Our customers fly small cameras outdoors and assemble their own craft. We want to sell them a hexacopter frame kit that is complete except for battery, camera and GPS head.

1. Class: 550 mm between opposite motor shafts. Supply it with motors, speed controllers and propellers, and with a flight controller, receiver, 5 V regulator and status lamp bought as finished units.
2. Lift: a payload of 1.2 kg on top, battery included. The kit may weigh up to 1,250 g without battery. Each rotor gives 10 N at full throttle on 14.8 V.
3. Supply: lithium-polymer packs of three or four cells, 11.1 to 14.8 V, with an XT60 plug.
4. Mounting: battery and camera are held by 20 mm straps. A 40 g GPS head sits 120 mm above the deck on a glued tube of 6 mm outside and 4 mm inside diameter, and sees up to 3 g in handling.
5. Neighbouring propellers stay at least 30 mm apart.
6. It stands and lands without extra equipment, with at least 10 mm under the belly at full load.
7. Propellers go on and come off by hand, and don't work loose in flight.
8. A broken arm can be changed in the field with hex keys and a cutter, without soldering.
9. The pilot can see from the ground which way the nose points.
10. Use is outdoors and dry, from 0 to 40 °C. Housings of the motor electronics meet UL 94 V-0.
11. Volume is 20,000 kits a year. The cost aim is €180 ex works, without battery.

Processes and suppliers are open.

The designer's answer:

## What each rotor and arm must carry

At the brief's limits the craft weighs 1.25 + 1.2 = 2.45 kg, or 24 N. Each rotor hovers at 4 N and gives 10 N at full throttle. Six together give 60 N, 2.5 times the weight.

The 10 N also sizes the frame. It acts 275 mm from the centre, and the arm's posts are screwed down at 104.5 mm, so the root carries 10 × 170.5 = 1,705 N mm.

## The propeller sets the motor

Six shafts on a 275 mm radius are also 275 mm apart. A 239 mm propeller leaves 36 mm between discs. With a thrust coefficient of about 0.094, it needs 9,900 rpm for 10 N.

A motor of 920 rpm/V gives 0.0104 N m per ampere, so 15 A gives 0.156 N m. The propeller should take about 0.15 N m at full thrust, an estimate still to be tested. Hovering takes 0.4 of that, 0.06 N m, against a steady rating of 0.10 N m.

| Choice | Taken | Alternative | Why it loses |
|---|---|---|---|
| Propeller | 239 mm | 254 mm | 21 mm between discs; about 0.16 N m for the same thrust |
| | | 203 mm | needs 13,700 rpm; the motor reaches 13,600 unloaded at 14.8 V |
| Drive | direct | geared motor | the motor reaches the speed itself, so six gear pairs add only mass and cost |
| Arm | one moulding | carbon tube | needs a separate clamp, motor mount and foot: 18 more pieces a kit |
| Speed controllers | under the arms | between the plates | no propeller wash; longer motor leads |
| Power distribution | copper on the lower plate | separate board | another board to buy and mount |

The cost aim settles the arm. One tool makes all six, and a change of pigment makes two of them red. Set side by side at the front, the red arms show the nose.

## Two plates 37 mm apart

The arm's root is held above and below, so its moment becomes a push and a pull in the plates: 1,705 / 37 = 46 N. Four M2.5 screws hold each arm to the top plate and two to the lower one. The gap also takes the 18.5 mm flight controller and the pack leads, which fold back in a loop 28 mm high.

Both plates are glass laminate. It insulates, and one board line makes both. The lower plate is 2 mm thick and carries plus on one face and minus on the other. Its ring slots stop at the rear, where the pack's current enters. The top plate is 1.6 mm thick, with eight slots of 22 × 5 mm for the straps.

The GPS tube slides over a 4 mm stub on a small base. At 3 g the head pushes with 1.2 N, which gives about 24 MPa where the screw hole ends inside the stub.

## An arm that is also the leg

Two rails 10.4 mm deep, a spine and diagonal ribs form the arm. Where the root gusset has run out, about 134 mm from the centre, the section modulus is near 110 mm³. Full thrust gives 10 × 141 / 110 = 13 MPa there. With 5,500 MPa for moist material and 580 mm⁴, bending beyond the gusset lifts the tip about 3 mm.

The foot is moulded under the motor pad and costs two slides in the tool. The plate's underside is 16 mm above the floor and its screw heads 14.6 mm.

## Keeping the propeller on

The propeller screws onto an M6 stud against its running direction, so drag tightens it. Anticlockwise rotors have right-hand threads and clockwise rotors left-hand ones. This holds only while the controller doesn't brake the motor. An abrupt electrical stop could put an estimated 0.28 N m on a thread that loosens at 0.11 N m, so the firmware must let the rotor coast.

Thrust pulls the shaft up. It passes through a circlip and washer into the lower bearing, then through the motor base and four M3 screws into the arm. The motor has a 22 × 12 mm stator and a 0.47 mm air gap. At 15 A the gap carries 0.156 / (2π × 0.011² × 0.012) = 17 kPa of shear.

## Getting heat out of the controller

Each controller loses an estimated 3.3 W at 15 A. Its heat plate sits 92 mm from the motor shaft, inside the 119.5 mm disc radius, so the wash cools it. A soft pad of 22 × 19 mm, at most 1.5 mm thick when squeezed and of 3 W/mK, costs about 4 K between board and plate.

## Pieces and processes

| Piece | Material | Process | What it asks of the shape |
|---|---|---|---|
| Arm | PA6-GF30 | injection moulding | draft, cored posts, slides for the foot |
| Plates, controller boards | FR4 | drilled and routed as boards | flat outlines, rounded inner corners |
| Motor base, bell cap | aluminium A380 | die-cast, seats turned | draft, stock on the turned seats and faces |
| GPS mast base | aluminium A380 | die-cast, tapped | flat sole as parting |
| Shaft | 16MnCr5 | cold-headed, rolled, ground | unthreaded neck by the collar |
| Flux ring | mild steel S235 | turned from tube | plain bore |
| Propeller | PA6-GF30 | moulded round its nut | edges 0.8 mm thick |
| Hub nut | aluminium 6061-T6 | turned | waist in the shank |
| Controller covers | PC-ABS V0 | injection moulding, ultrasonic weld | a melting ridge along each side, locating tongues |
| Heat plate | aluminium 5052-H32 | stamped | flat blank |

Bearings, wound stators, magnets, screws, brass inserts, connectors, the fuse, ties and the avionics are bought. The inserts let an arm be unscrewed repeatedly without wearing threads in the plastic.

## Leads

Supply and signal leads pass between the posts of each arm root. Motor leads drop through the last lattice openings to 3.5 mm bullet plugs. All stators and controllers are alike; on the clockwise rotors two motor leads are crossed at the plugs.

## Assembly and a broken arm

Motors, arms and controllers are built on the bench. The fuse and the controller and battery leads are soldered to the lower plate, then the arms are screwed on and the controllers tied beneath. Avionics, top plate and propellers follow.

To change an arm, take off the propeller, unplug the motor, cut the tie, and undo six frame screws and four motor screws. The arm draws outward, and the soldered leads leave through its open-bottomed arch.

## Check against the brief

1. Class: met, 550 mm. Contents: missed; the GPS tube and the straps aren't in the model yet and must be added.
2. Kit mass: met by estimate, 1,120 g, with 130 g left for tube and straps. Thrust of 10 N, and with it the 1.2 kg payload: to be tested on a stand. Three cells should give about 7 N a rotor, 1.75 times the weight.
3. Supply: XT60 fitted, the rest not shown. Six motors can draw 90 A in bursts; the plug is rated 60 A steady and 120 A peak, the fuse 100 A. The longest burst, the plate's copper and the controllers' rating for a full pack's 16.8 V must be worked out.
4. Mounts for straps and GPS tube: met; 22 mm slots, and 24 MPa in the stub against a yield of about 160 MPa.
5. Propeller gap: met, 36 mm.
6. Belly clearance: met. It is 14.6 mm unloaded, and arm bending takes about 1 mm at full load. A hard landing on one foot is to be tested.
7. Propellers by hand: met. Staying tight depends on coasting firmware and is to be tested.
8. Arm change: met, with a new tie and a spare arm supplied with its inserts. The front right arm also needs a new foam pad for the regulator stuck to it.
9. Nose direction: marked by the two red arms, partly hidden from below by the black controllers; the distance at which they show is to be tested.
10. V-0 housings: met if the chosen PC-ABS grade holds its V-0 rating just under 1 mm, the wall of the socket tubes. Controller temperature in 40 °C air: to be tested.
11. Cost: not costed; the parts must be priced against €180 before release. The single arm tool, moulded feet, shared board line and current-carrying plate serve it. Volume: not shown; the cycle time for 120,000 arms a year from one tool is to be worked out.

Four weak spots remain open. There is no switch, so the pilot disarms by radio and pulls the plug; the buyer has yet to say whether that is enough. A pack wired in reverse destroys the electronics, so the plate needs reverse-polarity protection. A missed lead crossing reverses a motor, so spin direction is checked before the propellers go on, and the leads need marks. The fuse sits on the lower plate, so nearly 60 mm of red lead between plug and fuse is unprotected; it needs a tough sleeve or a fuse at the plug.

With nothing to break the current, a short or a reversed pack could start a fire. The red battery lead therefore ends on a pad of its own, and only a fuse joins that pad to the plus copper. The fuse is rated 100 A, above the 90 A bursts, because one that opens in flight drops the craft. With an estimated 20 mΩ in pack and leads, a short on a full pack draws 16.8 / 0.02 = 840 A, over eight times the rating. The fuse can break 1,000 A, so the lowest pack resistance allowed must be set. Before release the fuse is to be tested both ways: that it holds through the bursts in 40 °C air, and that it opens on a short.

design.py (build123d, millimetres) builds the pieces and their assembly, and ends with product, the parts list, where each made piece names the folder of its shop programs. Its other words: bodies: what moves as one, the first standing still; joins: how the copies of a body hold; joints: a tree, each at 0 in the pose drawn; cables: drawn only; order: each copy with the way it comes from, and how far; show: about six seconds of the product at work; set: formed after fitting; carries: the load of its use; yearly: how many are made in a year; spec: the ratings, loads, sizes and flows of such a product; drives: what moves each axis; tools: tool points with their payload; balances: it walks, flies, swims or balances. Part 1 of 2:

FILE: design.py
"""Six-rotor frame kit of the 550 class: two plates, six moulded arms, six outrunners with their speed controllers and propellers."""

import functools
import math

from build123d import *


# ---- Layout. Plates and avionics are drawn with +x toward the nose; an arm with +x outward from the craft's centre.
ROTORS = 6
MOTOR_R = 275
NOSE_BEARING = 210
ARM_STEP = 360 / ROTORS
ARM_BEARINGS = [ARM_STEP * k - ARM_STEP / 2 for k in range(ROTORS)]  # from the nose: front right first, then round to the left
SPIN = [1 if k % 2 == 0 else -1 for k in range(ROTORS)]  # 1 is anticlockwise from above
PROP_POSE = [3, 2, 0, 1, 1, 4]  # each propeller's angle to its arm

# ---- Plates
LOBE_R = 110
POWER_PLATE_Z, POWER_PLATE_T = 16, 2
PLATE_GAP = 37
TOP_PLATE_T = 1.6
DECK_Z = POWER_PLATE_Z + POWER_PLATE_T
ROOT_Z = DECK_Z + PLATE_GAP
BAY_R = 22  # concave corners between the lobes
TOP_LOBE = (15, 17.5, 78)  # half width at the tip and at the shoulder; centre to the edge between two lobes
POWER_LOBE = (16, 19, 77)
FRAME_HOLE_D = 2.7
TOP_SCREWS = [(x, side * y) for x, y in ((104.5, 12), (84.5, 8.5)) for side in (-1, 1)]
LOW_SCREWS = [(104.5, side * 11) for side in (-1, 1)]
WINDOW_IN, WINDOW_OUT = (48, 13), (63.5, 27)  # distance from the centre and half width, before rounding
STRAP_SLOTS = [(19, 21, 22), (34, 17, 22)]  # along the nose, across, length
STRAP_SLOT_W = 5
RING_SLOTS = [(54, 8.5, 34), (38, 6, 34)]  # radius, width, angle between the end centres
PAD_R, PAD_Y = 80, 7  # solder pads on each lobe
PACK_PAD_X, PACK_PAD_Y = -60, 7

# ---- Base for the buyer's GPS mast, on the top plate between its two rear left windows
MAST_AT, MAST_TURN = (-60.5, 29), 135
MAST_TOE_R, MAST_TOE_D, MAST_LEG_W, MAST_FOOT_T = 8, 4.6, 3.2, 1.8  # a cross of four legs, each ending in a round toe
MAST_HUB_D, MAST_HUB_H, MAST_NECK_Z = 7, 2.6, 5.6
MAST_STUB_D, MAST_H = 4, 12  # takes a 6 x 4 mast tube
MAST_PEG_D, MAST_PEG_L = 2.4, 1.4  # under one toe; it clocks the base in the plate
MAST_THREAD_L, MAST_HOLE_L = 5.2, 6.2  # for one frame screw from below

# ---- Arm
PARTING_Z = 47.6  # underside of the lattice
RAIL_Z = 44.6  # underside of the rails
PAD_Z, MOTOR_Z, RIM_Z = 46, 50.5, 52  # the motor pad: underside, seat and rim
EDGE_R = 1.2
ARM_DRAFT, POST_DRAFT, LATTICE_DRAFT = 2, 1, 3
TONGUE_X, TONGUE_HALF, TONGUE_Z = 79, 12.8, 49.6
ROOT_X, ROOT_HALF, ROOT_BLEND_R = 99.6, 16, 60
RIDGE_X, RIDGE_W = LOBE_R + 0.4, 3.6  # level with the top plate, just clear of its edge
ROOT_WINDOW_X, ROOT_WINDOW = 93, (13, 12)  # under the top plate
POST_X = 108.6  # outer face of the posts at the power plate
GATE_HALF, GATE_Z = 6.8, 39  # arch between the posts
GUSSET_R = 25
TONGUE_GUSSET, TONGUE_GUSSET_R = (12, 14), 15  # from each post up into the tongue: its length and height, and its arc
WAIST_X, WAIST_HALF = 175, 12
MOTOR_PAD_R = 21
BEYOND_X = MOTOR_R + 30  # cuts that run out of the tip end here
SIDE_R = ((MOTOR_R - WAIST_X) ** 2 + WAIST_HALF**2 - MOTOR_PAD_R**2) / (2 * (MOTOR_PAD_R - WAIST_HALF))  # one arc from the root into the pad
RAIL_W, SPINE_W, RIB_W, RIM_W = 2.3, 2, 1.6, 2
LATTICE_X, LATTICE_END_X, LATTICE_R = 116, 253, 1.2
DIAMONDS, DIAMOND_X, DIAMOND_PITCH = 4, 131.5, 29.5  # their number, the middle of the first, and the step
DIAMOND_TIP, RIB_LEAN = 5.2, 35  # between a diamond's two ribs where they meet a rail; their angle from square across the arm
FORK_X = 242  # where the last two ribs leave the spine for the motor pad
FALL_XS, FALL_R = (228, 260), 150  # where the top falls to the rim of the pad
RISE_XS, RISE_R = (238, 252), 30  # where the rails rise to its underside
SHAFT_RELIEF_D = 9
PAD_VENT = [(6, 0), (18, -11.5), (18, 11.5)]
# Middle, length, width and lowest z of the pockets that core the root and its gussets out from below
ROOT_POCKETS = [((107.4, 0), 8.6, 13.3, 33), ((111.4, 0), 4.4, 24.4, 47), ((94.2, -9.3), 10, 3, 36), ((94.2, 9.3), 10, 3, 36)]
ROOT_SKIN = 2.5
POST_CORE_D, POST_CORE_L = (3.2, 2.7), 27  # cores each post out above its insert
MOTOR_HOLE_D = 3.4
MOTOR_SCREWS = [(r * math.cos(math.radians(a)), r * math.sin(math.radians(a))) for r, a in ((8, 45), (9.5, 135), (8, 225), (9.5, 315))]  # the 16 x 19 motor cross
FRAME_SCREW_D, FRAME_SCREW_PITCH, MOTOR_SCREW_D = 2.5, 0.45, 3
INSERT_L, INSERT_HOLE_D = 4, FRAME_SCREW_D + 1  # the standard hole of an M2.5 heat-set insert
INSERT_HOLE_L, INSERT_LEAD_IN = INSERT_L + 1, 0.3  # the insert is set flush, and pushes its melt into the last millimetre
FOOT_T = 5.4
FOOT = [(256.5, PAD_Z), (260, 0), (274.5, 0), (292, PAD_Z)]
FOOT_UPPER_WINDOW = [(260.6, PAD_Z + 6), (262.8, 23.5), (282, 31), (289.6, PAD_Z + 6)]
FOOT_LOWER_WINDOW = [(263.1, 19), (264, 4.3), (271.6, 4.3), (279.2, 25)]
FOOT_EDGE_R = 0.8
# Where the foot's inner and outer leg flare into the pad: height, x of the ridge, x of the flat face, half width
FOOT_BRACES = [[(PAD_Z, 255.2, 260.4, 7), (PAD_Z - 17, 258.4, 261.6, 2)], [(PAD_Z, 294.2, 288, 5.5), (PAD_Z - 10, 287.8, 284.2, 2)]]

# ---- Motor, from its mounting face up
BASE_D, BASE_T = 27.4, 3.5
BASE_NOTCH_W, BASE_NOTCH_R = 7.6, 7.6
CAST_DRAFT = 3
STATOR_D, STATOR_Z, STATOR_H, TEETH = 22, 5.6, 12, 12
TUBE_D, TUBE_BORE_D, SHOULDER_D, TUBE_DRAFT = 11, 8, 12.6, 1.5
TUBE_TOP_Z = STATOR_Z + STATOR_H
TOOTH_W, COIL_BUILD, COIL_R = 1.6, 1, (7, 9.9)
BEARING_BORE, BEARING_D, BEARING_W = 4, 9, 4  # 684 ZZ
BALL_D, BALL_CIRCLE_D, BALL_PLAY = 1.3, 6.5, 0.01
BEARING_ZS = [0, TUBE_TOP_Z - BEARING_W]
BEARING_SEAT_D = BEARING_D - 0.01  # the outer rings are pressed in, each by its own face
JOURNAL_D = BEARING_BORE - 0.01  # the shaft slides through the inner rings by hand, and the bell lifts off without its clip
BELL_D, RING_BORE_D = 28, 26
RING_Z, RING_H = 4.2, 14.6
CAP_Z = RING_Z + RING_H
SPIGOT_H, SPIGOT_BORE_D = 1.4, 23.4
CAP_RIM_H, CAP_H, CAP_WALL = 2.4, 4.4, 1.6
CAP_CROWN_D, CAP_HUB_D = 21, 9.6
CAP_VENTS, CAP_VENT = 6, [(6, 1.9), (10.6, 4.2)]
MAGNETS, MAGNET_T, MAGNET_H, MAGNET_ARC = 14, 1.5, 12, 19
MAGNET_Z = CAP_Z - SPIGOT_H - MAGNET_H
COMB_H, COMB_T, COMB_W, COMB_DRAFT = 1.2, 1, 1.3, 5  # teeth under the cap's spigot that space the magnets
GLUE_GAP = 0.03
RING_PRESS, SHAFT_PRESS = 0.04, 0.01  # interference on the cap's spigot, and of the ground pilot that centres the cap
LEAD_IN = 0.3
CAP_BORE_D = 5.4
COLLAR_D, COLLAR_Z = 8, CAP_Z + CAP_H
KNURL_D, KNURL_Z = CAP_BORE_D + 0.08, CAP_Z + 1.8  # above the pilot a straight knurl cuts into the cap and carries the torque; drawn at its mean diameter
PROP_Z = 24.4  # the propeller's seat
STUD_D, STUD_PITCH, STUD_L = 6, 1, 10.5
STUD_NECK_D, STUD_NECK_L = STUD_D - 0.65 * STUD_PITCH, 1.5  # the unrolled blank under the thread
WASHER_D, WASHER_T = 5.6, 0.3  # the shim is picked to take up the end play
CLIP_GROOVE_D, CLIP_D, CLIP_T = 3.2, 7, 0.6  # DIN 6799
CLIP_Z = -WASHER_T - CLIP_T
CLIP_GROOVE_Z = CLIP_Z - 0.05
SHAFT_END_Z = -2.4
SLEEVE_R, SLEEVE_Z = 18, 2  # where the three leads leave their sleeve

# ---- Propeller, 9.4 x 4.3 inch, from its seat up
PROP_D = 239
HUB_FOOT_D, HUB_D, HUB_TOP_D, HUB_H = 14.2, 14.8, 13, 10.6
BLADE_Z = 5.5
BLADE_EDGE, BLADE_NOSE = 0.8, 0.3  # thickness and bulge of the rounded leading and trailing edges; no thinner
# radius, leading edge y, trailing edge y, their heights over the blade plane, greatest thickness
BLADE = [(5.2, 4.6, -4.6, 1.0, -1.0, 3.8), (10, 6, -7.4, 2.3, -2.8, 3.4), (18, 8.4, -13.4, 3.2, -5.8, 2.9), (27, 10.8, -18.8, 3.6, -7.8, 2.5), (33, 11.3, -18.4, 3.7, -7.3, 2.3),
         (45, 10.2, -15.9, 3.4, -5.3, 2.0), (60, 8.7, -13.2, 3.0, -3.3, 1.8), (80, 7.1, -10.2, 2.5, -1.3, 1.5), (100, 5.7, -7.4, 2.1, -0.2, 1.3), (PROP_D / 2, 4.4, -4.8, 1.8, 0.5, 1.1)]
BLADE_CAMBER = 0.04
NUT_D, NUT_WAIST_D, NUT_WAIST = 9, 8, (4, 6.5)  # the shank in the hub
DOME_R = 6.3
NUT_MOUTH_D, NUT_MOUTH_L = 6.2, 3  # clears the neck of the stud
NUT_THREAD_L, NUT_HOLE_L = 12, 14
DRILL_POINT = 118
TAP_DRILL_D = STUD_D - STUD_PITCH

# ---- Speed controller, from its inner end outward, with z = 0 on the seam of its covers
ESC_X = 148
ESC_HALF_H, ESC_WALL = 3.8, 1.3
ESC_Z = RAIL_Z - ESC_HALF_H
ESC_NOSE_L, ESC_FLARE_L, ESC_BODY_L, ESC_L = 14, 17, 60, 75
ESC_NOSE_W, ESC_W = 19, 25
ESC_DRAFT = 3
SOCKET_YS = [-7.6, 0, 7.6]
SOCKET_TUBE_D, SOCKET_SEAT_D, SOCKET_D, BULLET_D, BULLET_L = 6.8, 4.85, 4.6, 3.5, 8
SOCKET_TAIL_X, SOCKET_TAIL_L, PLUG_SLEEVE_L = 53.5, 4.5, 7
CONTACT_GRIP = 0.04
HEAT_PLATE_X, HEAT_PLATE, HEAT_PLATE_R, HEAT_PLATE_T, HEAT_PLATE_SINK = 35, (31, 21.5), 2, 2, 0.3
THERMAL_PAD_X, THERMAL_PAD = 38, (22, 19)  # under all six switches and their vias
HOOD_XS, HOOD_HALVES = (8.2, 17.4, 20.6, 26.4), (8.4, 5.2)  # the hood over the three capacitors; it stands between the arm's rails
HOOD_H, HOOD_WALL = 6.3, 1.1
LIP_XS, LIP_L, LIP_T, LIP_H, LIP_PLAY = (7.5, 30, 54), 5, 0.9, 0.7, 0.08  # three tongues a side locate the upper cover in the lower
BEAD_W, BEAD_H, BEAD_TIP, BEAD_L = 0.5, 0.35, 0.06, ESC_BODY_L - 6  # energy director along each side of the upper cover's rim
WELD_FILM = (BEAD_W + BEAD_TIP) / 2 * BEAD_H / ESC_WALL  # what it leaves across the rim when it has melted
POWER_LEAD_D, SIGNAL_LEAD_D, PHASE_LEAD_D, PACK_LEAD_D, THIN_LEAD_D = 2.3, 1.2, 1.8, 4, 1.5
POWER_LEAD_Y, CORE_PITCH = 4.6, 1.4
ESC_BOARD_T = 1
ESC_BOARD_TOP = -POWER_LEAD_D / 2
ESC_BOARD_Z = ESC_BOARD_TOP - ESC_BOARD_T
ESC_BOARD_X = (2.5, 58)
ESC_PAD_X = 5.5  # middle of the pads of the supply and signal leads
PEGS, PEG_D, PEG_HOLE_D, PEG_BOSS_D = [(20.9, -8.4), (20.9, 8.4)], 1.4, 1.7, 3.7
BOARD_PLAY = 0.15  # left over the board when the weld has closed, so that the horn doesn't bear on it
TIE_X, TIE_W, TIE_T = 183, 2.5, 1

# ---- Avionics, each on a pad of foam tape
TAPE_T = 1
CONTROLLER = (45.5, 32.5, 18.5)
PLUG, PIN_PITCH, PLUG_DEPTH, PORT_PITCH, PORT_Z = (14, 2.5, 7.8), 2.54, 8, 3.8, 8  # the three-pin servo plug
OUTPUT_YS = [PORT_PITCH * (k - 0.5) for k in (0, 1, 2, 3, -2, -1)]  # in the order of the motors
INPUT_YS = {"regulator": -2 * PORT_PITCH, "lamp": 0, "receiver": 2 * PORT_PITCH}
RECEIVER, RECEIVER_AT = (36, 28, 12), (59, -8)  # on the left arm's lobe; the height is that of its lid
RECEIVER_STEPS = [(0, 3), (1.5, 7), (3, 10), (13, RECEIVER[2])]  # how far each tier stands back from the outer end, and its height
RECEIVER_CORNER = 5  # the bevelled corner that carries the antenna
RECEIVER_HOOD, RECEIVER_HOOD_AT = (7.5, 15, 14), (11, 6)  # over its radio module
RECEIVER_BUTTON_AT, RECEIVER_LAMP_AT, RECEIVER_STUD = (11, -8), (-4.5, -8.5), (3.2, 0.8)  # bind button and lamp, and the size of both
RECEIVER_PORT_AT = (-13, 6)
ANTENNA_H, ANTENNA_TOP, ANTENNA_FOOT = 7.5, (3.6, 0.8), (5.4, 4)  # a tab that slopes down to the plate's edge: its width, and how far it stands out
AERIAL_D, AERIAL_AT, AERIAL_LOOP_R, AERIAL_TAIL = 2.2, (-11, 9), 3.5, 4  # the second antenna, a sleeved wire that curls down the case's side
REGULATOR, REGULATOR_AT = (40, 26, 8), (103, 39)  # x and z on the side of the front right arm
REGULATOR_SCREWS = [(-14.5, 7), (-16.5, -10.5), (-9, -10.5)]
REGULATOR_CAP_L, REGULATOR_LEAN = 2, 3.5  # its end caps; the angle at which it follows the arm's side
REGULATOR_TAPE, REGULATOR_TAPE_T = [(-3, -11), (6, -11), (9, -4), (18, 3), (18, 12), (-3, 12)], 2  # from the box's middle, outward and up: all of the post, gusset and rail behind it
UNIT_TAPE, LAMP_TAPE = (22, 16), (12, 22)
LAMP, LAMP_LENS = (25, 25, 7), (1.5, 9, 4)  # it hangs under the rear edge of the top plate and shines aft
LAMP_X = LAMP[0] / 2 + LAMP_LENS[0] - TOP_LOBE[2]
PACK_PLUG, PACK_PLUG_X, PACK_PLUG_PITCH = (16, 15.6, 8), -46, 7.2  # XT60
PACK_LOOP_R, PACK_LAP = 12, 5  # its leads: their bend, and the length that is soldered down
PACK_FUSE, PACK_FUSE_CAP, PACK_FUSE_X = (12, 7, 5), 2.5, -47.5  # it alone joins the red lead's pad to the plus copper

UP = (Align.CENTER, Align.CENTER, Align.MIN)
DOWN = (0, 0, -1)
FLIP = Rot(180, 0, 0)


def polar(r, angle):
    return r * math.cos(math.radians(angle)), r * math.sin(math.radians(angle))


def mirrored(points):
    """A half outline above the x axis, closed by its mirror image; anticlockwise."""
    return [(x, -y) for x, y in points] + points[::-1]


def rounded_polygon(points, radius):
    """A polygon with one corner radius, or a radius for each corner."""
    radii = radius if isinstance(radius, list) else [radius] * len(points)
    with BuildSketch(mode=Mode.PRIVATE) as outline:
        Polygon(*points, align=None)
        for point, r in zip(points, radii):
            if r:
                fillet(outline.vertices().sort_by_distance((*point, 0))[0], r)
    face = outline.sketch.face()
    return face if face.normal_at().Z > 0 else -face


def turned(profile):
    """The half section of a round piece, as (radius, z) points, in the XZ plane."""
    return Plane.XZ * rounded_polygon(profile, 0)


# ---------------------------------------------------------------- plates
def star(tip_half, shoulder_half, bay):
    """Outline of a plate: six lobes, with a straight edge and two concave corners between each pair."""
    half_step = math.radians(ARM_STEP / 2)
    shoulder_x = (bay - shoulder_half * math.sin(half_step)) / math.cos(half_step)
    lobe = mirrored([(shoulder_x, shoulder_half), (LOBE_R, tip_half)])
    corners = [tuple(Vector(p).rotate(Axis.Z, a))[:2] for a in ARM_BEARINGS for p in lobe]
    return rounded_polygon(corners, [BAY_R, 1, 1, BAY_R] * ROTORS)


def make_top_plate():
    with BuildPart() as plate:
        with BuildSketch():
            add(star(*TOP_LOBE))
            with PolarLocations(0, ROTORS):
                add(rounded_polygon(mirrored([WINDOW_IN, WINDOW_OUT]), [12, 3.5, 3.5, 12]), mode=Mode.SUBTRACT)
            for along, across, length in STRAP_SLOTS:
                with GridLocations(2 * along, 2 * across, 2, 2):
                    SlotOverall(length, STRAP_SLOT_W, rotation=90, mode=Mode.SUBTRACT)
            with PolarLocations(0, ROTORS, ARM_BEARINGS[0]), Locations(*TOP_SCREWS):
                Circle(FRAME_HOLE_D / 2, mode=Mode.SUBTRACT)
            with Locations(Location(MAST_AT, MAST_TURN)), Locations((0, 0), (MAST_TOE_R, 0)):  # under the mast base, for its screw and its peg
                Circle(FRAME_HOLE_D / 2, mode=Mode.SUBTRACT)
        extrude(amount=TOP_PLATE_T)
    return plate.part


def make_power_plate():
    with BuildPart() as plate:
        with BuildSketch():
            add(star(*POWER_LOBE))
            for radius, width, angle in RING_SLOTS:  # none at the rear, where the pack's pads lie
                with PolarLocations(0, ROTORS - 1, -2 * ARM_STEP, 360 - ARM_STEP):
                    SlotArc(Edge.make_circle(radius, start_angle=-angle / 2, end_angle=angle / 2), width, mode=Mode.SUBTRACT)
            with PolarLocations(0, ROTORS, ARM_BEARINGS[0]), Locations(*LOW_SCREWS):
                Circle(FRAME_HOLE_D / 2, mode=Mode.SUBTRACT)
        extrude(amount=POWER_PLATE_T)
    return plate.part


# ---------------------------------------------------------------- mast base
def mast_foot(inset):
    """The cross of four legs with their toes."""
    with BuildSketch(mode=Mode.PRIVATE) as foot:
        for angle in (0, 90):
            Rectangle(2 * MAST_TOE_R, MAST_LEG_W - 2 * inset, rotation=angle)
        with PolarLocations(MAST_TOE_R, 4):
            Circle(MAST_TOE_D / 2 - inset)
        fillet(foot.vertices().filter_by(lambda v: abs(min(abs(v.X), abs(v.Y)) - MAST_LEG_W / 2 + inset) < 0.01), 1 + inset)
    return foot.sketch.face()


def mast_casting():
    """The mast base before its thread is cut."""
    lean = math.tan(math.radians(CAST_DRAFT))
    hub, stub, peg = MAST_HUB_D / 2, MAST_STUB_D / 2, MAST_PEG_D / 2
    tip = stub - (MAST_H - MAST_NECK_Z) * lean / 2
    with BuildPart() as casting:
        loft([Plane.XY.offset(z) * mast_foot(z * lean) for z in (0, MAST_FOOT_T)], ruled=True)
        post = [(0, 0), (hub, 0), (hub - MAST_HUB_H * lean, MAST_HUB_H), (stub, MAST_NECK_Z), (tip, MAST_H), (0, MAST_H)]
        revolve(Plane.XZ * rounded_polygon(post, [0, 0, 1, 2, 0.6, 0]))
        with Locations(Pos(MAST_TOE_R, 0) * FLIP):
            Cone(peg, peg - MAST_PEG_L * lean, MAST_PEG_L, align=UP)
        chamfer(casting.edges().group_by(Axis.Z)[0], LEAD_IN)
    return casting.part


def make_mast_base():
    casting, thread, drill = mast_casting(), FRAME_SCREW_D / 2, (FRAME_SCREW_D - FRAME_SCREW_PITCH) / 2
    with BuildPart() as base:
        add(casting)
        revolve(turned([(0, 0), (thread + LEAD_IN, 0), (thread, LEAD_IN), (thread, MAST_THREAD_L), (drill, MAST_THREAD_L), (drill, MAST_HOLE_L), (0, MAST_HOLE_L + point_length(2 * drill))]), mode=Mode.SUBTRACT)
    return base.part


# ---------------------------------------------------------------- arm
def half_width(x, inset=0):
    """Half the arm's width at the parting plane."""
    return WAIST_HALF + SIDE_R - math.sqrt((SIDE_R + inset) ** 2 - (x - WAIST_X) ** 2)


def arm_plan(inset=0):
    """The arm from above: a straight root, waisted sides and the round motor pad."""
    root = ROOT_HALF - inset
    bend_x = WAIST_X - math.sqrt((SIDE_R + inset) ** 2 - (WAIST_HALF + SIDE_R - root) ** 2)
    lean = math.degrees(math.atan2(WAIST_HALF + SIDE_R, WAIST_X - MOTOR_R))
    dx, dy = polar(MOTOR_PAD_R - inset, lean)
    with BuildSketch(mode=Mode.PRIVATE) as plan:
        with BuildLine():
            Polyline((bend_x, root), (ROOT_X, root), (ROOT_X, -root), (bend_x, -root))
            for side in (-1, 1):
                ThreePointArc((bend_x, side * root), (WAIST_X, side * (WAIST_HALF - inset)), (MOTOR_R + dx, side * dy))
            ThreePointArc((MOTOR_R + dx, -dy), (MOTOR_R + MOTOR_PAD_R - inset, 0), (MOTOR_R + dx, dy))
        make_face()
        fillet(plan.vertices().filter_by_position(Axis.X, bend_x - 0.1, bend_x + 0.1), ROOT_BLEND_R - inset)
    face = plan.sketch.face()
    return face if face.normal_at().Z > 0 else -face


def lattice():
    """All openings on both sides of the spine: a triangle in each diamond, and a trapezium between each two."""
    run = math.tan(math.radians(RIB_LEAN))
    forks = [(FORK_X, 1)]
    for k in range(DIAMONDS):
        x = DIAMOND_X + k * DIAMOND_PITCH
        half_length = DIAMOND_TIP / 2 + run * half_width(x, RAIL_W)
        forks += [(x - half_length, 1), (x + half_length, -1)]
    with BuildSketch(mode=Mode.PRIVATE) as openings:
        add(arm_plan(RAIL_W))
        Polygon(*mirrored([(LATTICE_X, MOTOR_PAD_R), (LATTICE_END_X, MOTOR_PAD_R)]), align=None, mode=Mode.INTERSECT)
        Rectangle(2 * MOTOR_R, SPINE_W, mode=Mode.SUBTRACT)
        for x, way in forks:
            for side in (-1, 1):
                with Locations((x, 0)):
                    Rectangle(RIB_W, 2 * MOTOR_PAD_R, rotation=-side * way * RIB_LEAN, align=(Align.CENTER, Align.MIN if side > 0 else Align.MAX), mode=Mode.SUBTRACT)
        fillet(openings.vertices(), LATTICE_R)
    return [face if face.normal_at().Z > 0 else -face for face in openings.faces()]


def rim_edges(part, way):
    """The edges along the arm's sides and round its pad, on top (way 1) or below (-1)."""
    flanks = [f for f in part.faces() if f.geom_type == GeomType.CONE or abs(f.normal_at().Y) > 0.99]
    borders = [e for f in flanks for e in f.edges() if sum(e in other.edges() for other in flanks) == 1]
    return [e for e in borders if way * (e.center().Z - PARTING_Z) > 0.5 and e.center().Z > DECK_Z + 0.5 and e.center().X > ROOT_X + 1]


def arm_deck():
    """All of the arm above the parting plane, before its holes."""
    depth = ROOT_Z - PARTING_Z
    with BuildPart() as deck:
        extrude(Plane.XY.offset(PARTING_Z) * arm_plan(), amount=depth, taper=ARM_DRAFT)
        fall = [(WAIST_X, ROOT_Z + 1), (WAIST_X, ROOT_Z), (FALL_XS[0], ROOT_Z), (FALL_XS[1], RIM_Z), (BEYOND_X, RIM_Z), (BEYOND_X, ROOT_Z + 1)]
        extrude(Plane.XZ * rounded_polygon(fall, [0, 0, FALL_R, FALL_R, 0, 0]), amount=MOTOR_PAD_R + 1, both=True, mode=Mode.SUBTRACT)
        fillet(rim_edges(deck.part, 1), EDGE_R * 2 / 3)
        tongue = rounded_polygon(mirrored([(TONGUE_X, TONGUE_HALF), (ROOT_X + 2, TONGUE_HALF)]), [5, 0, 0, 5])
        extrude(Plane.XY.offset(PARTING_Z) * tongue, amount=depth, taper=ARM_DRAFT)
        with BuildSketch(Plane.XY.offset(ROOT_Z)):
            with Locations((RIDGE_X + RIDGE_W / 2, 0)):
                RectangleRounded(RIDGE_W, 2 * (ROOT_HALF - 1.6), 1)
        extrude(amount=TOP_PLATE_T, taper=LATTICE_DRAFT)
    return deck.part


def tongue_gussets():
    """A web on each side of the root's window, against the inner face of its post."""
    inner = ROOT_WINDOW[1] / 2
    with BuildPart() as gussets:
        with BuildSketch(Plane.XY.offset(PARTING_Z)):
            with Locations(*[(ROOT_X + 1, side * (TONGUE_HALF + inner) / 2) for side in (-1, 1)]):
                Rectangle(TONGUE_GUSSET[0], TONGUE_HALF - inner, align=(Align.MAX, Align.CENTER))
        extrude(amount=TONGUE_GUSSET[1], dir=DOWN, taper=POST_DRAFT)
    return gussets.part


def under_tongue(start, half):
    """The room under the tongue, from x = start to the posts: its arc shapes the gussets."""
    x, z = ROOT_X - TONGUE_GUSSET[0], TONGUE_Z - TONGUE_GUSSET[1]
    post_x, foot_x = (ROOT_X + (PARTING_Z - height) * math.tan(math.radians(POST_DRAFT)) for height in (z, DECK_Z))
    with BuildPart(mode=Mode.PRIVATE) as room:
        with BuildSketch(Plane.XZ):
            with BuildLine():
                Polyline((post_x, z), (foot_x, DECK_Z), (start, DECK_Z), (start, TONGUE_Z), (x, TONGUE_Z))
                RadiusArc((x, TONGUE_Z), (post_x, z), TONGUE_GUSSET_R)
            make_face()
        extrude(amount=half, both=True)
    return room.part


def arm_underside():
    """Below the parting plane: two root posts whose gussets sweep up into the rails, their webs under the tongue, and the motor pad."""
    depth, gussets = PARTING_Z - DECK_Z, tongue_gussets()
    with BuildPart() as under:
        extrude(Plane.XY.offset(PARTING_Z) * arm_plan(), amount=depth, dir=DOWN, taper=POST_DRAFT)
        below = [(POST_X, DECK_Z - 0.1), (BEYOND_X, DECK_Z - 0.1), (BEYOND_X, PAD_Z), (RISE_XS[1], PAD_Z), (RISE_XS[0], RAIL_Z), (POST_X + 0.8, RAIL_Z)]
        extrude(Plane.XZ * rounded_polygon(below, [0, 0, 0, RISE_R, RISE_R, GUSSET_R]), amount=MOTOR_PAD_R + 1, both=True, mode=Mode.SUBTRACT)
        fillet(rim_edges(under.part, -1), EDGE_R)
        with BuildSketch(Plane.XY.offset(PARTING_Z)):  # the channel between the rails
            add(arm_plan(RAIL_W + 0.9))
            Polygon(*mirrored([(POST_X + 0.4, MOTOR_PAD_R), (LATTICE_END_X, MOTOR_PAD_R)]), align=None, mode=Mode.INTERSECT)
        extrude(amount=depth, dir=DOWN, taper=-POST_DRAFT / 2, mode=Mode.SUBTRACT)
        add(gussets)
        mouth = GATE_HALF + math.tan(math.radians(POST_DRAFT)) * (GATE_Z - DECK_Z)
        gate = rounded_polygon([(-mouth, DECK_Z - 1), (mouth, DECK_Z - 1), (GATE_HALF, GATE_Z), (-GATE_HALF, GATE_Z)], [0, 0, 5, 5])
        extrude(Plane.YZ.offset(TONGUE_X) * gate, amount=POST_X - TONGUE_X + 5, mode=Mode.SUBTRACT)
    return under.part


def arm_foot():
    """The landing foot: a frame with two windows that bridges the motor screws; it thins toward its edges from the middle plane."""
    with BuildPart() as foot:
        with BuildSketch(Plane.XZ) as frame:
            add(rounded_polygon(FOOT, [0, 2.5, 2.5, 0]))
            add(rounded_polygon(FOOT_UPPER_WINDOW, 2), mode=Mode.SUBTRACT)
        for side in (-1, 1):
            extrude(frame.sketch.face(), amount=FOOT_T / 2, dir=(0, side, 0), taper=ARM_DRAFT)
        cheeks = foot.faces().filter_by(Axis.Y)
        fillet([e for cheek in cheeks for e in cheek.edges() if e.center().Z < PAD_Z - 1], FOOT_EDGE_R)
        for side in (-1, 1):
            window = Plane.XZ.offset(side * FOOT_T / 2) * rounded_polygon(FOOT_LOWER_WINDOW, 2.2)
            extrude(window, amount=FOOT_T / 2, dir=(0, side, 0), taper=ARM_DRAFT, mode=Mode.SUBTRACT)
        for way, brace in zip((1, -1), FOOT_BRACES):
            sections = [(z, [(x0, 0), (x1 - 1.6 * way, -y), (x1 - 0.4 * way, -y), (x1, 0), (x1 - 0.4 * way, y), (x1 - 1.6 * way, y)]) for z, x0, x1, y in brace]
            loft([Plane.XY.offset(z) * rounded_polygon(corners, 0) for z, corners in sections], ruled=True)
    return foot.part


def insert_hole():
    """From its mouth down."""
    r = INSERT_HOLE_D / 2
    with BuildPart(mode=Mode.PRIVATE) as hole:
        revolve(turned([(0, 0), (r + INSERT_LEAD_IN, 0), (r, -INSERT_LEAD_IN), (r, -INSERT_HOLE_L), (0, -INSERT_HOLE_L)]))
    return hole.part


@functools.cache
def make_arm():
    deck, underside, foot, openings = arm_deck(), arm_underside(), arm_foot(), lattice()
    depth = ROOT_Z - PARTING_Z
    with BuildPart() as arm:
        add([deck, underside, foot])
        add(under_tongue(TONGUE_X - 1, TONGUE_HALF + 1), mode=Mode.SUBTRACT)
        extrude([Plane.XY.offset(ROOT_Z) * face for face in openings], amount=depth, dir=DOWN, taper=LATTICE_DRAFT, mode=Mode.SUBTRACT)
        with BuildSketch(Plane.XY.offset(ROOT_Z)):  # the motor's recess, open toward the last ribs for its leads
            add(arm_plan(inset=RIM_W))
            apex = FORK_X + RIB_W
            spread = (BEYOND_X - apex) / math.tan(math.radians(RIB_LEAN))
            Polygon((apex, 0), (BEYOND_X, -spread), (BEYOND_X, spread), align=None, mode=Mode.INTERSECT)
        extrude(amount=ROOT_Z - MOTOR_Z, dir=DOWN, taper=LATTICE_DRAFT, mode=Mode.SUBTRACT)
        with BuildSketch(Plane.XY.offset(MOTOR_Z)):
            with Locations((MOTOR_R, 0)):
                Circle(SHAFT_RELIEF_D / 2)
                with PolarLocations(0, 2, 90):
                    add(rounded_polygon(PAD_VENT, 2.5))
        extrude(amount=MOTOR_Z - PAD_Z, dir=DOWN, taper=POST_DRAFT, mode=Mode.SUBTRACT)
        with Locations((MOTOR_R, 0, PAD_Z)), Locations(*MOTOR_SCREWS):
            Cylinder(MOTOR_HOLE_D / 2, MOTOR_Z - PAD_Z, align=UP, mode=Mode.SUBTRACT)
        with BuildSketch(Plane.XY.offset(ROOT_Z)):
            with Locations((ROOT_WINDOW_X, 0)):
                RectangleRounded(*ROOT_WINDOW, 2.5)
        extrude(amount=depth, dir=DOWN, taper=ARM_DRAFT, mode=Mode.SUBTRACT)
        for (x, y), length, width, start in ROOT_POCKETS:
            for z in (start, ROOT_Z - ROOT_SKIN):
                with BuildSketch(Plane.XY.offset(z)):
                    shrink = 2 * (z - start) * math.tan(math.radians(POST_DRAFT))
                    with Locations((x, y)):
                        RectangleRounded(length - shrink, width - shrink, 1)
            loft(ruled=True, mode=Mode.SUBTRACT)
        with Locations(*[(x, y, ROOT_Z) for x, y in TOP_SCREWS]):
            Hole(FRAME_HOLE_D / 2, depth)
        with Locations(*[Pos(x, y, ROOT_Z) for x, y in TOP_SCREWS], *[Pos(x, y, DECK_Z) * FLIP for x, y in LOW_SCREWS]):
            add(insert_hole(), mode=Mode.SUBTRACT)
        with Locations(*[(x, y, DECK_Z) for x, y in LOW_SCREWS]):
            Cone(POST_CORE_D[0] / 2, POST_CORE_D[1] / 2, POST_CORE_L, align=UP, mode=Mode.SUBTRACT)
    return arm.part


def make_insert():
    # Drawn as its standard lists it, at the size of its hole; the knurls, about 0.4 larger, melt into the arm and are left off
    with BuildPart() as insert:
        with BuildSketch():
            Circle(INSERT_HOLE_D / 2)
            Circle(FRAME_SCREW_D / 2, mode=Mode.SUBTRACT)
        extrude(amount=-INSERT_L)
    return insert.part


def button_screw(d, length, head_d, head_h, key):
    """ISO 7380."""
    with BuildPart() as screw:
        with BuildSketch(Plane.XZ):
            with BuildLine():
                Polyline((0.2 * head_d, head_h), (0, head_h), (0, -length), (0.38 * d, -length), (d / 2, 0.12 * d - length), (d / 2, 0), (head_d / 2, 0), (head_d / 2, 0.15 * head_h))
                RadiusArc((head_d / 2, 0.15 * head_h), (0.2 * head_d, head_h), -0.55 * head_d)
            make_face()
        revolve()
        with BuildSketch(Plane.XY.offset(head_h)):
            RegularPolygon(key / 2, 6, major_radius=False)
        extrude(amount=-0.65 * head_h, mode=Mode.SUBTRACT)
    return screw.part


def make_frame_screw():
    return button_screw(FRAME_SCREW_D, 6, 4.7, 1.4, 1.5)


def make_motor_screw():
    return button_screw(MOTOR_SCREW_D, 8, 5.7, 1.65, 2)


# ---------------------------------------------------------------- motor
def base_plan(inset):
    """Four lugs, with notches between them for air and the leads."""
    with BuildSketch() as plan:
        Circle(BASE_D / 2 - inset)
        with PolarLocations(BASE_NOTCH_R + BASE_D / 2, 4):
            RectangleRounded(BASE_D + 2 * inset, BASE_NOTCH_W + 2 * inset, 2.5 + inset, mode=Mode.SUBTRACT)
        fillet([v for v in plan.vertices() if math.hypot(v.X, v.Y) > BASE_D / 2 - 1], 1.2 - inset)
    return plan.sketch.face()


def base_flange(stock=0):
    """The flange as cast, with stock on its underside."""
    lean = math.tan(math.radians(CAST_DRAFT))
    with BuildPart() as flange:
        loft([Plane.XY.offset(z) * base_plan(z * lean) for z in (-stock, BASE_T)], ruled=True)
    return flange.part


def boss_radius(z):
    """The bearing tube as cast; its foot stays so, as the stator's shoulder."""
    return SHOULDER_D / 2 - (z - BASE_T) * math.tan(math.radians(TUBE_DRAFT))


def make_motor_base():
    flange = base_flange()
    tube, seat, lead = TUBE_D / 2 - GLUE_GAP, BEARING_SEAT_D / 2, LEAD_IN
    with BuildPart() as base:
        add(flange)
        revolve(turned([(0, BASE_T), (SHOULDER_D / 2, BASE_T), (boss_radius(STATOR_Z), STATOR_Z), (tube, STATOR_Z), (tube, TUBE_TOP_Z - lead), (tube - lead, TUBE_TOP_Z), (0, TUBE_TOP_Z)]))
        revolve(turned([(0, 0), (seat + lead, 0), (seat, lead), (seat, BEARING_W), (TUBE_BORE_D / 2, BEARING_W), (TUBE_BORE_D / 2, BEARING_ZS[1]), (seat, BEARING_ZS[1]),
                        (seat, TUBE_TOP_Z - lead), (seat + lead, TUBE_TOP_Z), (0, TUBE_TOP_Z)]), mode=Mode.SUBTRACT)
        with Locations(*MOTOR_SCREWS):
            Cylinder(MOTOR_SCREW_D / 2, BASE_T, align=UP, mode=Mode.SUBTRACT)
    return base.part


def make_stator_core():
    with BuildPart() as core:
        with BuildSketch(Plane.XY.offset(STATOR_Z)):
            Circle(STATOR_D / 2)
            Circle(COIL_R[1] + 0.1, mode=Mode.SUBTRACT)
            with PolarLocations(STATOR_D / 2, TEETH, 180 / TEETH):
                Rectangle(3, 1.4, mode=Mode.SUBTRACT)  # slot mouths between the pole shoes
            Circle(COIL_R[0] - 0.1)
            with PolarLocations(sum(COIL_R) / 2, TEETH):
                Rectangle(COIL_R[1] - COIL_R[0] + 1, TOOTH_W)
            Circle(TUBE_D / 2, mode=Mode.SUBTRACT)
        extrude(amount=STATOR_H)
    return core.part


def make_stator_winding():
    """Twelve coils, and the ring of their links under the stack."""
    with BuildPart() as coil:
        with BuildSketch(Plane.YZ.offset(COIL_R[0])):
            with Locations((0, STATOR_Z + STATOR_H / 2)):
                RectangleRounded(TOOTH_W + 2 * COIL_BUILD, STATOR_H + 2.6 * COIL_BUILD, 1.5 * COIL_BUILD)
                Rectangle(TOOTH_W, STATOR_H, mode=Mode.SUBTRACT)
        extrude(amount=COIL_R[1] - COIL_R[0])
    with BuildPart() as winding:
        with PolarLocations(0, TEETH):
            add(coil.part)
        with BuildSketch(Plane.XY.offset(STATOR_Z - 1.1)):
            Circle(COIL_R[0] + 1.2)
            Circle(COIL_R[0] + 0.3, mode=Mode.SUBTRACT)
        extrude(amount=0.8)
    return winding.part


def make_lead_sleeve():
    with BuildPart() as sleeve:
        with BuildSketch(Plane.YZ.offset(-SLEEVE_R)):
            with Locations((0, SLEEVE_Z)):
                SlotOverall(BASE_NOTCH_W - 0.8, 3.2)
        extrude(amount=SLEEVE_R - BASE_NOTCH_R - 1.4)
        with Locations((-COIL_R[1] + 0.6, 0, SLEEVE_Z)):
            Box(2, 3, STATOR_Z - 1.3 * COIL_BUILD - SLEEVE_Z, align=UP)  # rises to the coil ends
    return sleeve.part


def ring(outer_d, inner_d, height):
    with BuildPart() as part:
        with BuildSketch():
            Circle(outer_d / 2)
            Circle(inner_d / 2, mode=Mode.SUBTRACT)
        extrude(amount=height)
    return part.part


def make_bearing_inner_ring():
    blank = ring(WASHER_D, BEARING_BORE, BEARING_W)
    with BuildPart() as inner:
        add(blank)
        with Locations((0, 0, BEARING_W / 2)):
            Torus(BALL_CIRCLE_D / 2, BALL_D / 2 + BALL_PLAY, mode=Mode.SUBTRACT)  # the raceway
    return inner.part


def make_bearing_outer_ring():
    """With its shields, and its balls as one ring."""
    r, shield, race = BEARING_D / 2, WASHER_D / 2 + 0.05, 3.8
    with BuildPart() as outer:
        revolve(turned([(race, 0), (r, 0), (r, BEARING_W), (race, BEARING_W), (race, BEARING_W - 0.3), (shield, BEARING_W - 0.3), (shield, 0.3), (race, 0.3)]))
        with Locations((0, 0, BEARING_W / 2)):
            Torus(BALL_CIRCLE_D / 2, BALL_D / 2)
    return outer.part


def cap_shell(stock=0):
    """The bell's cap without vents or bore, with z = 0 on the flux ring; stock lies on the spigot and its shoulder."""
    lean = math.tan(math.radians(CAST_DRAFT))
    rim, spigot, inner, hub, under = BELL_D / 2, (RING_BORE_D + RING_PRESS) / 2 + stock, SPIGOT_BORE_D / 2, CAP_HUB_D / 2, CAP_H - CAP_WALL
    lead = 0.1 if stock else LEAD_IN
    section = [(0, 0), (hub, 0), (hub + 1.5 * lean * under, under), (CAP_CROWN_D / 2 - 0.5, under), (inner - 0.25, CAP_RIM_H - 0.8), (inner, -SPIGOT_H),
               (spigot - lead, -SPIGOT_H), (spigot, lead - SPIGOT_H), (spigot, -stock), (rim + lean * stock, -stock), (rim - lean * CAP_RIM_H, CAP_RIM_H), (CAP_CROWN_D / 2, CAP_H), (0, CAP_H)]
    with BuildPart() as shell:
        revolve(Plane.XZ * rounded_polygon(section, [0, 0, 0.8, 0.8, 0.8, 0, 0, 0, 0, 0, 1, 2, 0]))
    return shell.part


def cap_casting(stock=0):
    shell = cap_shell(stock)
    with BuildPart() as cap:
        add(shell)
        with BuildSketch(Plane.XY.offset(CAP_H)):
            with PolarLocations(0, CAP_VENTS):
                add(rounded_polygon(mirrored(CAP_VENT), 1.2))
        extrude(amount=CAP_H, dir=DOWN, taper=2 * CAST_DRAFT, mode=Mode.SUBTRACT)
        with BuildSketch(Plane.XY.offset(-SPIGOT_H)):
            with PolarLocations((SPIGOT_BORE_D + COMB_T) / 2 + 0.01, MAGNETS, (360 / MAGNETS + MAGNET_ARC) / 2):
                Rectangle(COMB_T, COMB_W)
        extrude(amount=COMB_H, dir=DOWN, taper=COMB_DRAFT)
    return cap.part


def make_bell_cap():
    casting = cap_casting()
    with BuildPart() as cap:
        add(casting)
        with Locations((0, 0, CAP_H)):
            CounterSinkHole(CAP_BORE_D / 2, CAP_BORE_D / 2 + LEAD_IN, counter_sink_angle=90)
    return cap.part


def make_flux_ring():
    outer, inner, lead = BELL_D / 2, RING_BORE_D / 2, LEAD_IN
    with BuildPart() as flux:
        revolve(turned([(inner, 0), (outer - lead, 0), (outer, lead), (outer, RING_H), (inner + lead, RING_H), (inner, RING_H - lead)]))
    return flux.part


def make_magnet():
    outer = RING_BORE_D / 2 - GLUE_GAP
    with BuildPart() as magnet:
        revolve(turned([(outer - MAGNET_T, 0), (outer, 0), (outer, MAGNET_H), (outer - MAGNET_T, MAGNET_H)]), revolution_arc=MAGNET_ARC)
    return magnet.part


def shaft_profile():
    """Radius and height of the shaft's corners, from its lower end to the tip of the propeller stud."""
    journal, seat, collar, stud, neck, groove = JOURNAL_D / 2, (CAP_BORE_D + SHAFT_PRESS) / 2, COLLAR_D / 2, STUD_D / 2, STUD_NECK_D / 2, CLIP_GROOVE_D / 2
    tip, thread = PROP_Z + STUD_L, PROP_Z + STUD_NECK_L
    return [(0, SHAFT_END_Z), (journal - LEAD_IN, SHAFT_END_Z), (journal, SHAFT_END_Z + LEAD_IN), (journal, CLIP_GROOVE_Z), (groove, CLIP_GROOVE_Z), (groove, -WASHER_T), (journal, -WASHER_T),
            (journal, TUBE_TOP_Z), (seat - 0.2, TUBE_TOP_Z), (seat, TUBE_TOP_Z + 0.6), (seat, KNURL_Z), (KNURL_D / 2, KNURL_Z), (KNURL_D / 2, COLLAR_Z),
            (collar, COLLAR_Z), (collar, PROP_Z), (neck, PROP_Z), (neck, thread), (stud, thread), (stud, tip - 0.6), (stud - 0.6, tip), (0, tip)]


def make_shaft():
    """One shape for both hands of the M6 stud."""
    with BuildPart() as shaft:
        revolve(turned(shaft_profile()))
    return shaft.part


def make_shaft_washer():
    return ring(WASHER_D, BEARING_BORE + 0.1, WASHER_T)


def make_shaft_clip():
    with BuildPart() as clip:
        with BuildSketch():
            Circle(CLIP_D / 2)
            Circle(CLIP_GROOVE_D / 2, mode=Mode.SUBTRACT)
            Polygon((0, -1.35), (CLIP_D / 2, -1.35), (CLIP_D / 2, 1.35), (0, 1.35), align=None, mode=Mode.SUBTRACT)
        extrude(amount=CLIP_T)
    return clip.part


# ---------------------------------------------------------------- propeller
def blade_row(r):
    """The blade's sizes at a radius, on smooth curves that never overshoot the table."""
    rates = [[(v - u) / (b[0] - a[0]) for u, v in zip(a, b)] for a, b in zip(BLADE, BLADE[1:])]
    slopes = [rates[0], *([2 * p * q / (p + q) if p * q > 0 else 0 for p, q in zip(a, b)] for a, b in zip(rates, rates[1:])), rates[-1]]
    k = max(i for i in range(len(BLADE) - 1) if i == 0 or BLADE[i][0] <= r)
    h = BLADE[k + 1][0] - BLADE[k][0]
    t = (r - BLADE[k][0]) / h
    return [(1 + 2 * t) * (1 - t) ** 2 * a + t * (1 - t) ** 2 * h * p + t * t * (3 - 2 * t) * b + t * t * (t - 1) * h * q for a, b, p, q in zip(BLADE[k], BLADE[k + 1], slopes[k], slopes[k + 1])]


def blade_point(r, s, face, hand):
    """A point at the fraction s of the chord behind the leading edge: face 1 on top, -1 below, 0 on the mean line; hand 1 turns anticlockwise."""
    _, lead_y, trail_y, lead_z, trail_z, thickness = blade_row(r)
    mean = lead_z + (trail_z - lead_z) * s + 4 * BLADE_CAMBER * (lead_y - trail_y) * s * (1 - s)
    fullness = math.sin(math.pi * s**0.65) if 0 < s < 1 else 0
    return Vector(r, hand * (lead_y + (trail_y - lead_y) * s), BLADE_Z + mean + face * (BLADE_EDGE + (thickness - BLADE_EDGE) * fullness) / 2)


def blade_radii(count=26):
    return [BLADE[0][0] + (PROP_D / 2 - BLADE[0][0]) * (k / (count - 1)) ** 1.3 for k in range(count)]


def blade_section(r, hand):
    chord = [0, 0.06, 0.18, 0.35, 0.55, 0.78, 1]
    top, bottom = ([blade_point(r, s, face, hand) for s in chord] for face in (1, -1))
    leading, trailing = (Edge.make_spline([top[k], (top[k] + bottom[k]) / 2 + (0, way * BLADE_NOSE, 0), bottom[k]]) for k, way in ((0, hand), (-1, -hand)))
    return Face(Wire([Edge.make_spline(top, parameters=chord), trailing, Edge.make_spline(bottom, parameters=chord), leading]))


def nut_shank():
    r, waist = NUT_D / 2, NUT_WAIST_D / 2
    return [(0, 0), (r, 0), (r, NUT_WAIST[0]), (waist, NUT_WAIST[0]), (waist, NUT_WAIST[1]), (r, NUT_WAIST[1]), (r, HUB_H)]


def propeller(hand):
    with BuildPart() as blade:
        loft([blade_section(r, hand) for r in blade_radii()])
    with BuildPart() as prop:
        revolve(Plane.XZ * rounded_polygon([(0, 0), (HUB_FOOT_D / 2, 0), (HUB_D / 2, BLADE_Z + 0.3), (HUB_TOP_D / 2, HUB_H), (0, HUB_H)], [0, 0.5, 6, 0, 0]))
        with PolarLocations(0, 2):
            add(blade.part)
        revolve(turned([*nut_shank(), (0, HUB_H)]), mode=Mode.SUBTRACT)
    return prop.part


def make_propeller_ccw():
    return propeller(1)


def make_propeller_cw():
    return propeller(-1)


def point_length(d):
    return d / 2 / math.tan(math.radians(DRILL_POINT / 2))


def make_hub_nut():
    """Domed nut that is moulded into the hub, in one shape for both hands."""
    # The shank's knurl carries the torque and its waist the thrust; the knurl is drawn plain
    mouth, thread, drill = NUT_MOUTH_D / 2, STUD_D / 2, TAP_DRILL_D / 2
    with BuildPart() as nut:
        with BuildSketch(Plane.XZ):
            with BuildLine():
                Polyline((0, HUB_H + DOME_R), *nut_shank(), (DOME_R, HUB_H))
                CenterArc((0, HUB_H), DOME_R, 0, 90)
            make_face()
        revolve()
        revolve(turned([(0, 0), (mouth + LEAD_IN, 0), (mouth, LEAD_IN), (mouth, NUT_MOUTH_L), (thread, NUT_MOUTH_L + point_length(NUT_MOUTH_D - STUD_D)), (thread, NUT_THREAD_L),
                        (drill, NUT_THREAD_L), (drill, NUT_HOLE_L), (0, NUT_HOLE_L + point_length(TAP_DRILL_D))]), mode=Mode.SUBTRACT)
    return nut.part


# ---------------------------------------------------------------- speed controller
def esc_plan(inset=0, ends=None):
    x0, x1 = ends or (inset, ESC_BODY_L - inset)
    nose, body, shift = ESC_NOSE_W / 2 - inset, ESC_W / 2 - inset, 0.41 * inset
    return rounded_polygon(mirrored([(x0, nose), (ESC_NOSE_L + shift, nose), (ESC_FLARE_L + shift, body), (x1, body)]), max(2.5 - inset, 1))


def esc_room(side):
    """The hollow of one cover, with the seats of the sockets and the ways of the leads."""
    with BuildPart() as room:
        extrude(esc_plan(ESC_WALL), amount=ESC_HALF_H - ESC_WALL, dir=(0, 0, side), taper=ESC_DRAFT)
        fillet(room.edges().group_by(Axis.Z)[-1 if side > 0 else 0], 0.35)
        with BuildSketch(Plane.YZ.offset(ESC_BODY_L - ESC_WALL - 0.5)):
            with Locations(*[(y, 0) for y in SOCKET_YS]):
                Circle(SOCKET_SEAT_D / 2)
        extrude(amount=ESC_L - ESC_BODY_L + ESC_WALL + 0.5)
        with BuildSketch(Plane.YZ):
            with Locations((POWER_LEAD_Y, 0), (-POWER_LEAD_Y, 0)):
                Circle(POWER_LEAD_D / 2 + 0.15)
            SlotOverall(3.6, SIGNAL_LEAD_D + 1.3)
        extrude(amount=ESC_WALL + 0.5)
    return room.part

def esc_shell(side):
    room = esc_room(side)
    with BuildPart() as shell:
        extrude(esc_plan(), amount=ESC_HALF_H, dir=(0, 0, side), taper=ESC_DRAFT)
        fillet(shell.edges().group_by(Axis.Z)[-1 if side > 0 else 0], 1)
        with BuildSketch(Plane.YZ.offset(ESC_BODY_L - 1)):
            with Locations(*[(y, 0) for y in SOCKET_YS]):
                Circle(SOCKET_TUBE_D / 2)
        extrude(amount=ESC_L - ESC_BODY_L + 1)
        with BuildSketch(Plane.YZ.offset(ESC_BODY_L - 1)):  # web that ties the three tubes
            Rectangle(SOCKET_YS[-1] - SOCKET_YS[0], 4)
        extrude(amount=(ESC_L - ESC_BODY_L) / 2 + 1)
        split(bisect_by=Plane.XY, keep=Keep.TOP if side > 0 else Keep.BOTTOM)
        add(room, mode=Mode.SUBTRACT)
    return shell.part


def seam_strips(outer, inner, xs=(ESC_BODY_L / 2,), length=BEAD_L):
    """Strips between two insets of the covers' outline, on both sides, each centred on an x."""
    with BuildSketch(mode=Mode.PRIVATE) as strips:
        add(esc_plan(outer))
        add(esc_plan(inner, (1, ESC_BODY_L - 1)), mode=Mode.SUBTRACT)
        with Locations(*[(x, 0) for x in xs]):
            Rectangle(length, 2 * ESC_W, mode=Mode.INTERSECT)
    return strips.sketch.faces().sort_by(Axis.Y)


def hood_plan(inset):
    (start, shoulder, neck, end), (wide, narrow), shift = HOOD_XS, HOOD_HALVES, 0.41 * inset
    half = [(start + inset, wide - inset), (shoulder - shift, wide - inset), (neck - shift, narrow - inset), (end - inset, narrow - inset)]
    return rounded_polygon(mirrored(half), 2 - inset)


def hood(wall):
    """The hood's outside, or with a wall the room in it."""
    foot, top = ESC_HALF_H - 0.5 - (ESC_WALL if wall else 0), HOOD_H - wall
    with BuildPart(mode=Mode.PRIVATE) as body:
        loft([Plane.XY.offset(z) * hood_plan(wall + (z - foot) * math.tan(math.radians(ESC_DRAFT / 2))) for z in (foot, top)], ruled=True)
        fillet(body.edges().group_by(Axis.Z)[-1], 0.3 if wall else 1)
    return body.part


def make_esc_upper_cover():
    shell, ceiling, boss_z = esc_shell(1), ESC_HALF_H - ESC_WALL, ESC_BOARD_TOP + BOARD_PLAY
    with BuildPart() as cover:
        add([shell, hood(0)])
        add(hood(HOOD_WALL), mode=Mode.SUBTRACT)
        inner = ESC_WALL + LIP_PLAY + LIP_T
        extrude(seam_strips(ESC_WALL / 2, inner, LIP_XS, LIP_L), amount=ceiling + 0.2, dir=(0, 0, 1))
        extrude(seam_strips(ESC_WALL + LIP_PLAY, inner, LIP_XS, LIP_L), amount=LIP_H, dir=DOWN)
        with BuildSketch(Plane.XY.offset(ceiling)):  # bosses that take the pegs and keep the board on them
            with Locations(*PEGS):
                Circle(PEG_BOSS_D / 2)
        extrude(amount=ceiling - boss_z, dir=DOWN, taper=1)
        with Locations(*[(x, y, boss_z) for x, y in PEGS]):
            Cylinder(PEG_HOLE_D / 2, ceiling - boss_z, align=UP, mode=Mode.SUBTRACT)
    return cover.part


def esc_upper_moulding():
    """The upper cover before the weld: a ridge runs along each side, on a land that lies back by the film that the ridge melts into."""
    cover, film = make_esc_upper_cover(), WELD_FILM
    roots, tips = (seam_strips((ESC_WALL - w) / 2, (ESC_WALL + w) / 2) for w in (BEAD_W, BEAD_TIP))
    with BuildPart() as moulding:
        add(cover)
        extrude(seam_strips(-0.1, ESC_WALL + LIP_PLAY / 2), amount=film, dir=(0, 0, 1), mode=Mode.SUBTRACT)
        for root, tip in zip(roots, tips):
            loft([Pos(0, 0, film) * root, Pos(0, 0, film - BEAD_H) * tip], ruled=True)
    return moulding.part


def make_esc_lower_cover():
    shell, floor = esc_shell(-1), ESC_WALL - ESC_HALF_H
    with BuildPart() as cover:
        add(shell)
        with Locations(*[(x, y, floor) for x, y in PEGS]):
            Cylinder(PEG_BOSS_D / 2, ESC_BOARD_Z - floor, align=UP)
            Cylinder(PEG_D / 2, ESC_BOARD_TOP + 1.5 - floor, align=UP)
        chamfer(cover.edges().group_by(Axis.Z)[-1], 0.3)
        with BuildSketch(Plane.XY.offset(-ESC_HALF_H)):
            with Locations((HEAT_PLATE_X, 0)):
                RectangleRounded(HEAT_PLATE[0] + 0.3, HEAT_PLATE[1] + 0.3, HEAT_PLATE_R)
        extrude(amount=HEAT_PLATE_SINK, mode=Mode.SUBTRACT)
        with BuildSketch(Plane.XY.offset(-ESC_HALF_H)):
            with Locations((THERMAL_PAD_X, 0)):
                RectangleRounded(THERMAL_PAD[0] + 0.6, THERMAL_PAD[1] + 0.6, 1)
        extrude(amount=ESC_WALL, mode=Mode.SUBTRACT)
    return cover.part


def make_heat_plate():
    with BuildPart() as plate:
        with BuildSketch():
            RectangleRounded(*HEAT_PLATE, HEAT_PLATE_R)
        extrude(amount=HEAT_PLATE_T)
    return plate.part


def slab(length, width, height, corner=0.5):
    with BuildPart() as part:
        with BuildSketch():
            RectangleRounded(length, width, corner)
        extrude(amount=height)
    return part.part


def make_thermal_pad():
    return slab(*THERMAL_PAD, ESC_BOARD_Z + ESC_HALF_H - HEAT_PLATE_SINK, 1)


def make_esc_board():
    with BuildPart() as board:
        with BuildSketch():
            add(esc_plan(ESC_WALL + 0.4, ESC_BOARD_X))
            with Locations(*PEGS):
                Circle(PEG_HOLE_D / 2, mode=Mode.SUBTRACT)
        extrude(amount=ESC_BOARD_T)
    return board.part


def make_bullet_socket():
    """Along x, from the end of its solder tail, whose flat lies on the board."""
    length = ESC_L - SOCKET_TAIL_X
    with BuildPart() as socket:
        with BuildSketch(Plane.YZ):
            Circle(SOCKET_D / 2)
        extrude(amount=length)
        with Locations((0, 0, ESC_BOARD_TOP)):
            Box(SOCKET_TAIL_L + 0.3, SOCKET_D, SOCKET_D, align=(Align.MIN, Align.CENTER, Align.MAX), mode=Mode.SUBTRACT)
        with Locations(Plane.YZ.offset(length)):
            CounterSinkHole((BULLET_D - CONTACT_GRIP) / 2, BULLET_D / 2 + LEAD_IN, BULLET_L + 5, 90)
    return socket.part


def make_bullet_plug():
    """Along z, from the shoulder of its sleeve; the pin points down."""
    pin, sleeve = BULLET_D / 2, SOCKET_D / 2 + 0.2
    with BuildPart() as plug:
        revolve(turned([(0, -BULLET_L), (pin - 0.6, -BULLET_L), (pin, 0.8 - BULLET_L), (pin, 0), (sleeve, 0), (sleeve, PLUG_SLEEVE_L - 2.5), (PHASE_LEAD_D / 2 + 0.4, PLUG_SLEEVE_L), (0, PLUG_SLEEVE_L)]))
    return plug.part


def make_cable_tie():
    """Drawn tight round arm and controller, in the YZ plane, with its tail cut off at the head."""
    rail = half_width(TIE_X + TIE_W / 2)
    plate_z = ESC_Z - ESC_HALF_H + HEAT_PLATE_SINK - HEAT_PLATE_T
    half = [(HEAT_PLATE[1] / 2, plate_z), (ESC_W / 2, ESC_Z - ESC_HALF_H + 0.3), (ESC_W / 2, PARTING_Z), (rail - 0.2, ROOT_Z)]
    loop = Plane.YZ * rounded_polygon(half + [(-y, z) for y, z in half[::-1]], 0)
    with BuildPart() as tie:
        with BuildSketch(Plane.YZ):
            add(Plane.YZ.to_local_coords(loop))
            offset(amount=TIE_T)
        extrude(amount=TIE_W / 2, both=True)
        with Locations((0, 0, plate_z - 1.7)):
            Box(4.7, 5, 3.4)
        extrude(loop, amount=TIE_W, both=True, mode=Mode.SUBTRACT)
    return tie.part


# ---------------------------------------------------------------- avionics, bought as cased units
def plug_section(grip=0):
    """Across a signal plug: two bevelled corners key it."""
    w, h = (PLUG[1] - grip) / 2, PLUG[2] / 2
    return rounded_polygon([(-w, -h), (w - 0.6, -h), (w, 0.6 - h), (w, h - 0.6), (w - 0.6, h), (-w, h)], 0)


def make_signal_plug():
    """Along z, from its mouth."""
    with BuildPart() as plug:
        extrude(plug_section(), amount=PLUG[0])
    return plug.part


def unit_case(length, width, height, corner):
    """A case of two halves with a seam between them."""
    with BuildPart() as case:
        with BuildSketch():
            RectangleRounded(length, width, corner)
        extrude(amount=height)
        fillet(case.edges().group_by(Axis.Z)[-1], min(corner / 2, 1.5))
        with BuildSketch(Plane.XY.offset(2)):
            RectangleRounded(length + 1, width + 1, corner)
            RectangleRounded(length - 0.5, width - 0.5, corner - 0.25, mode=Mode.SUBTRACT)
        extrude(amount=0.3, mode=Mode.SUBTRACT)
    return case.part


def port(way, y):
    """Where a plug's mouth stands in the flight controller: way 1 at the front, -1 at the rear."""
    return Plane((way * (CONTROLLER[0] / 2 - PLUG_DEPTH), y, PORT_Z), x_dir=(0, way, 0), z_dir=(way, 0, 0)).location


CONTROLLER_PORTS = [port(1, y) for y in OUTPUT_YS] + [port(-1, y) for y in INPUT_YS.values()]
RECEIVER_PORT = Pos(*RECEIVER_PORT_AT, RECEIVER[2] - PLUG_DEPTH)
ANTENNA_SEAT = Pos((RECEIVER[0] - RECEIVER_CORNER) / 2, (RECEIVER_CORNER - RECEIVER[1]) / 2) * Rot(0, 0, -45)
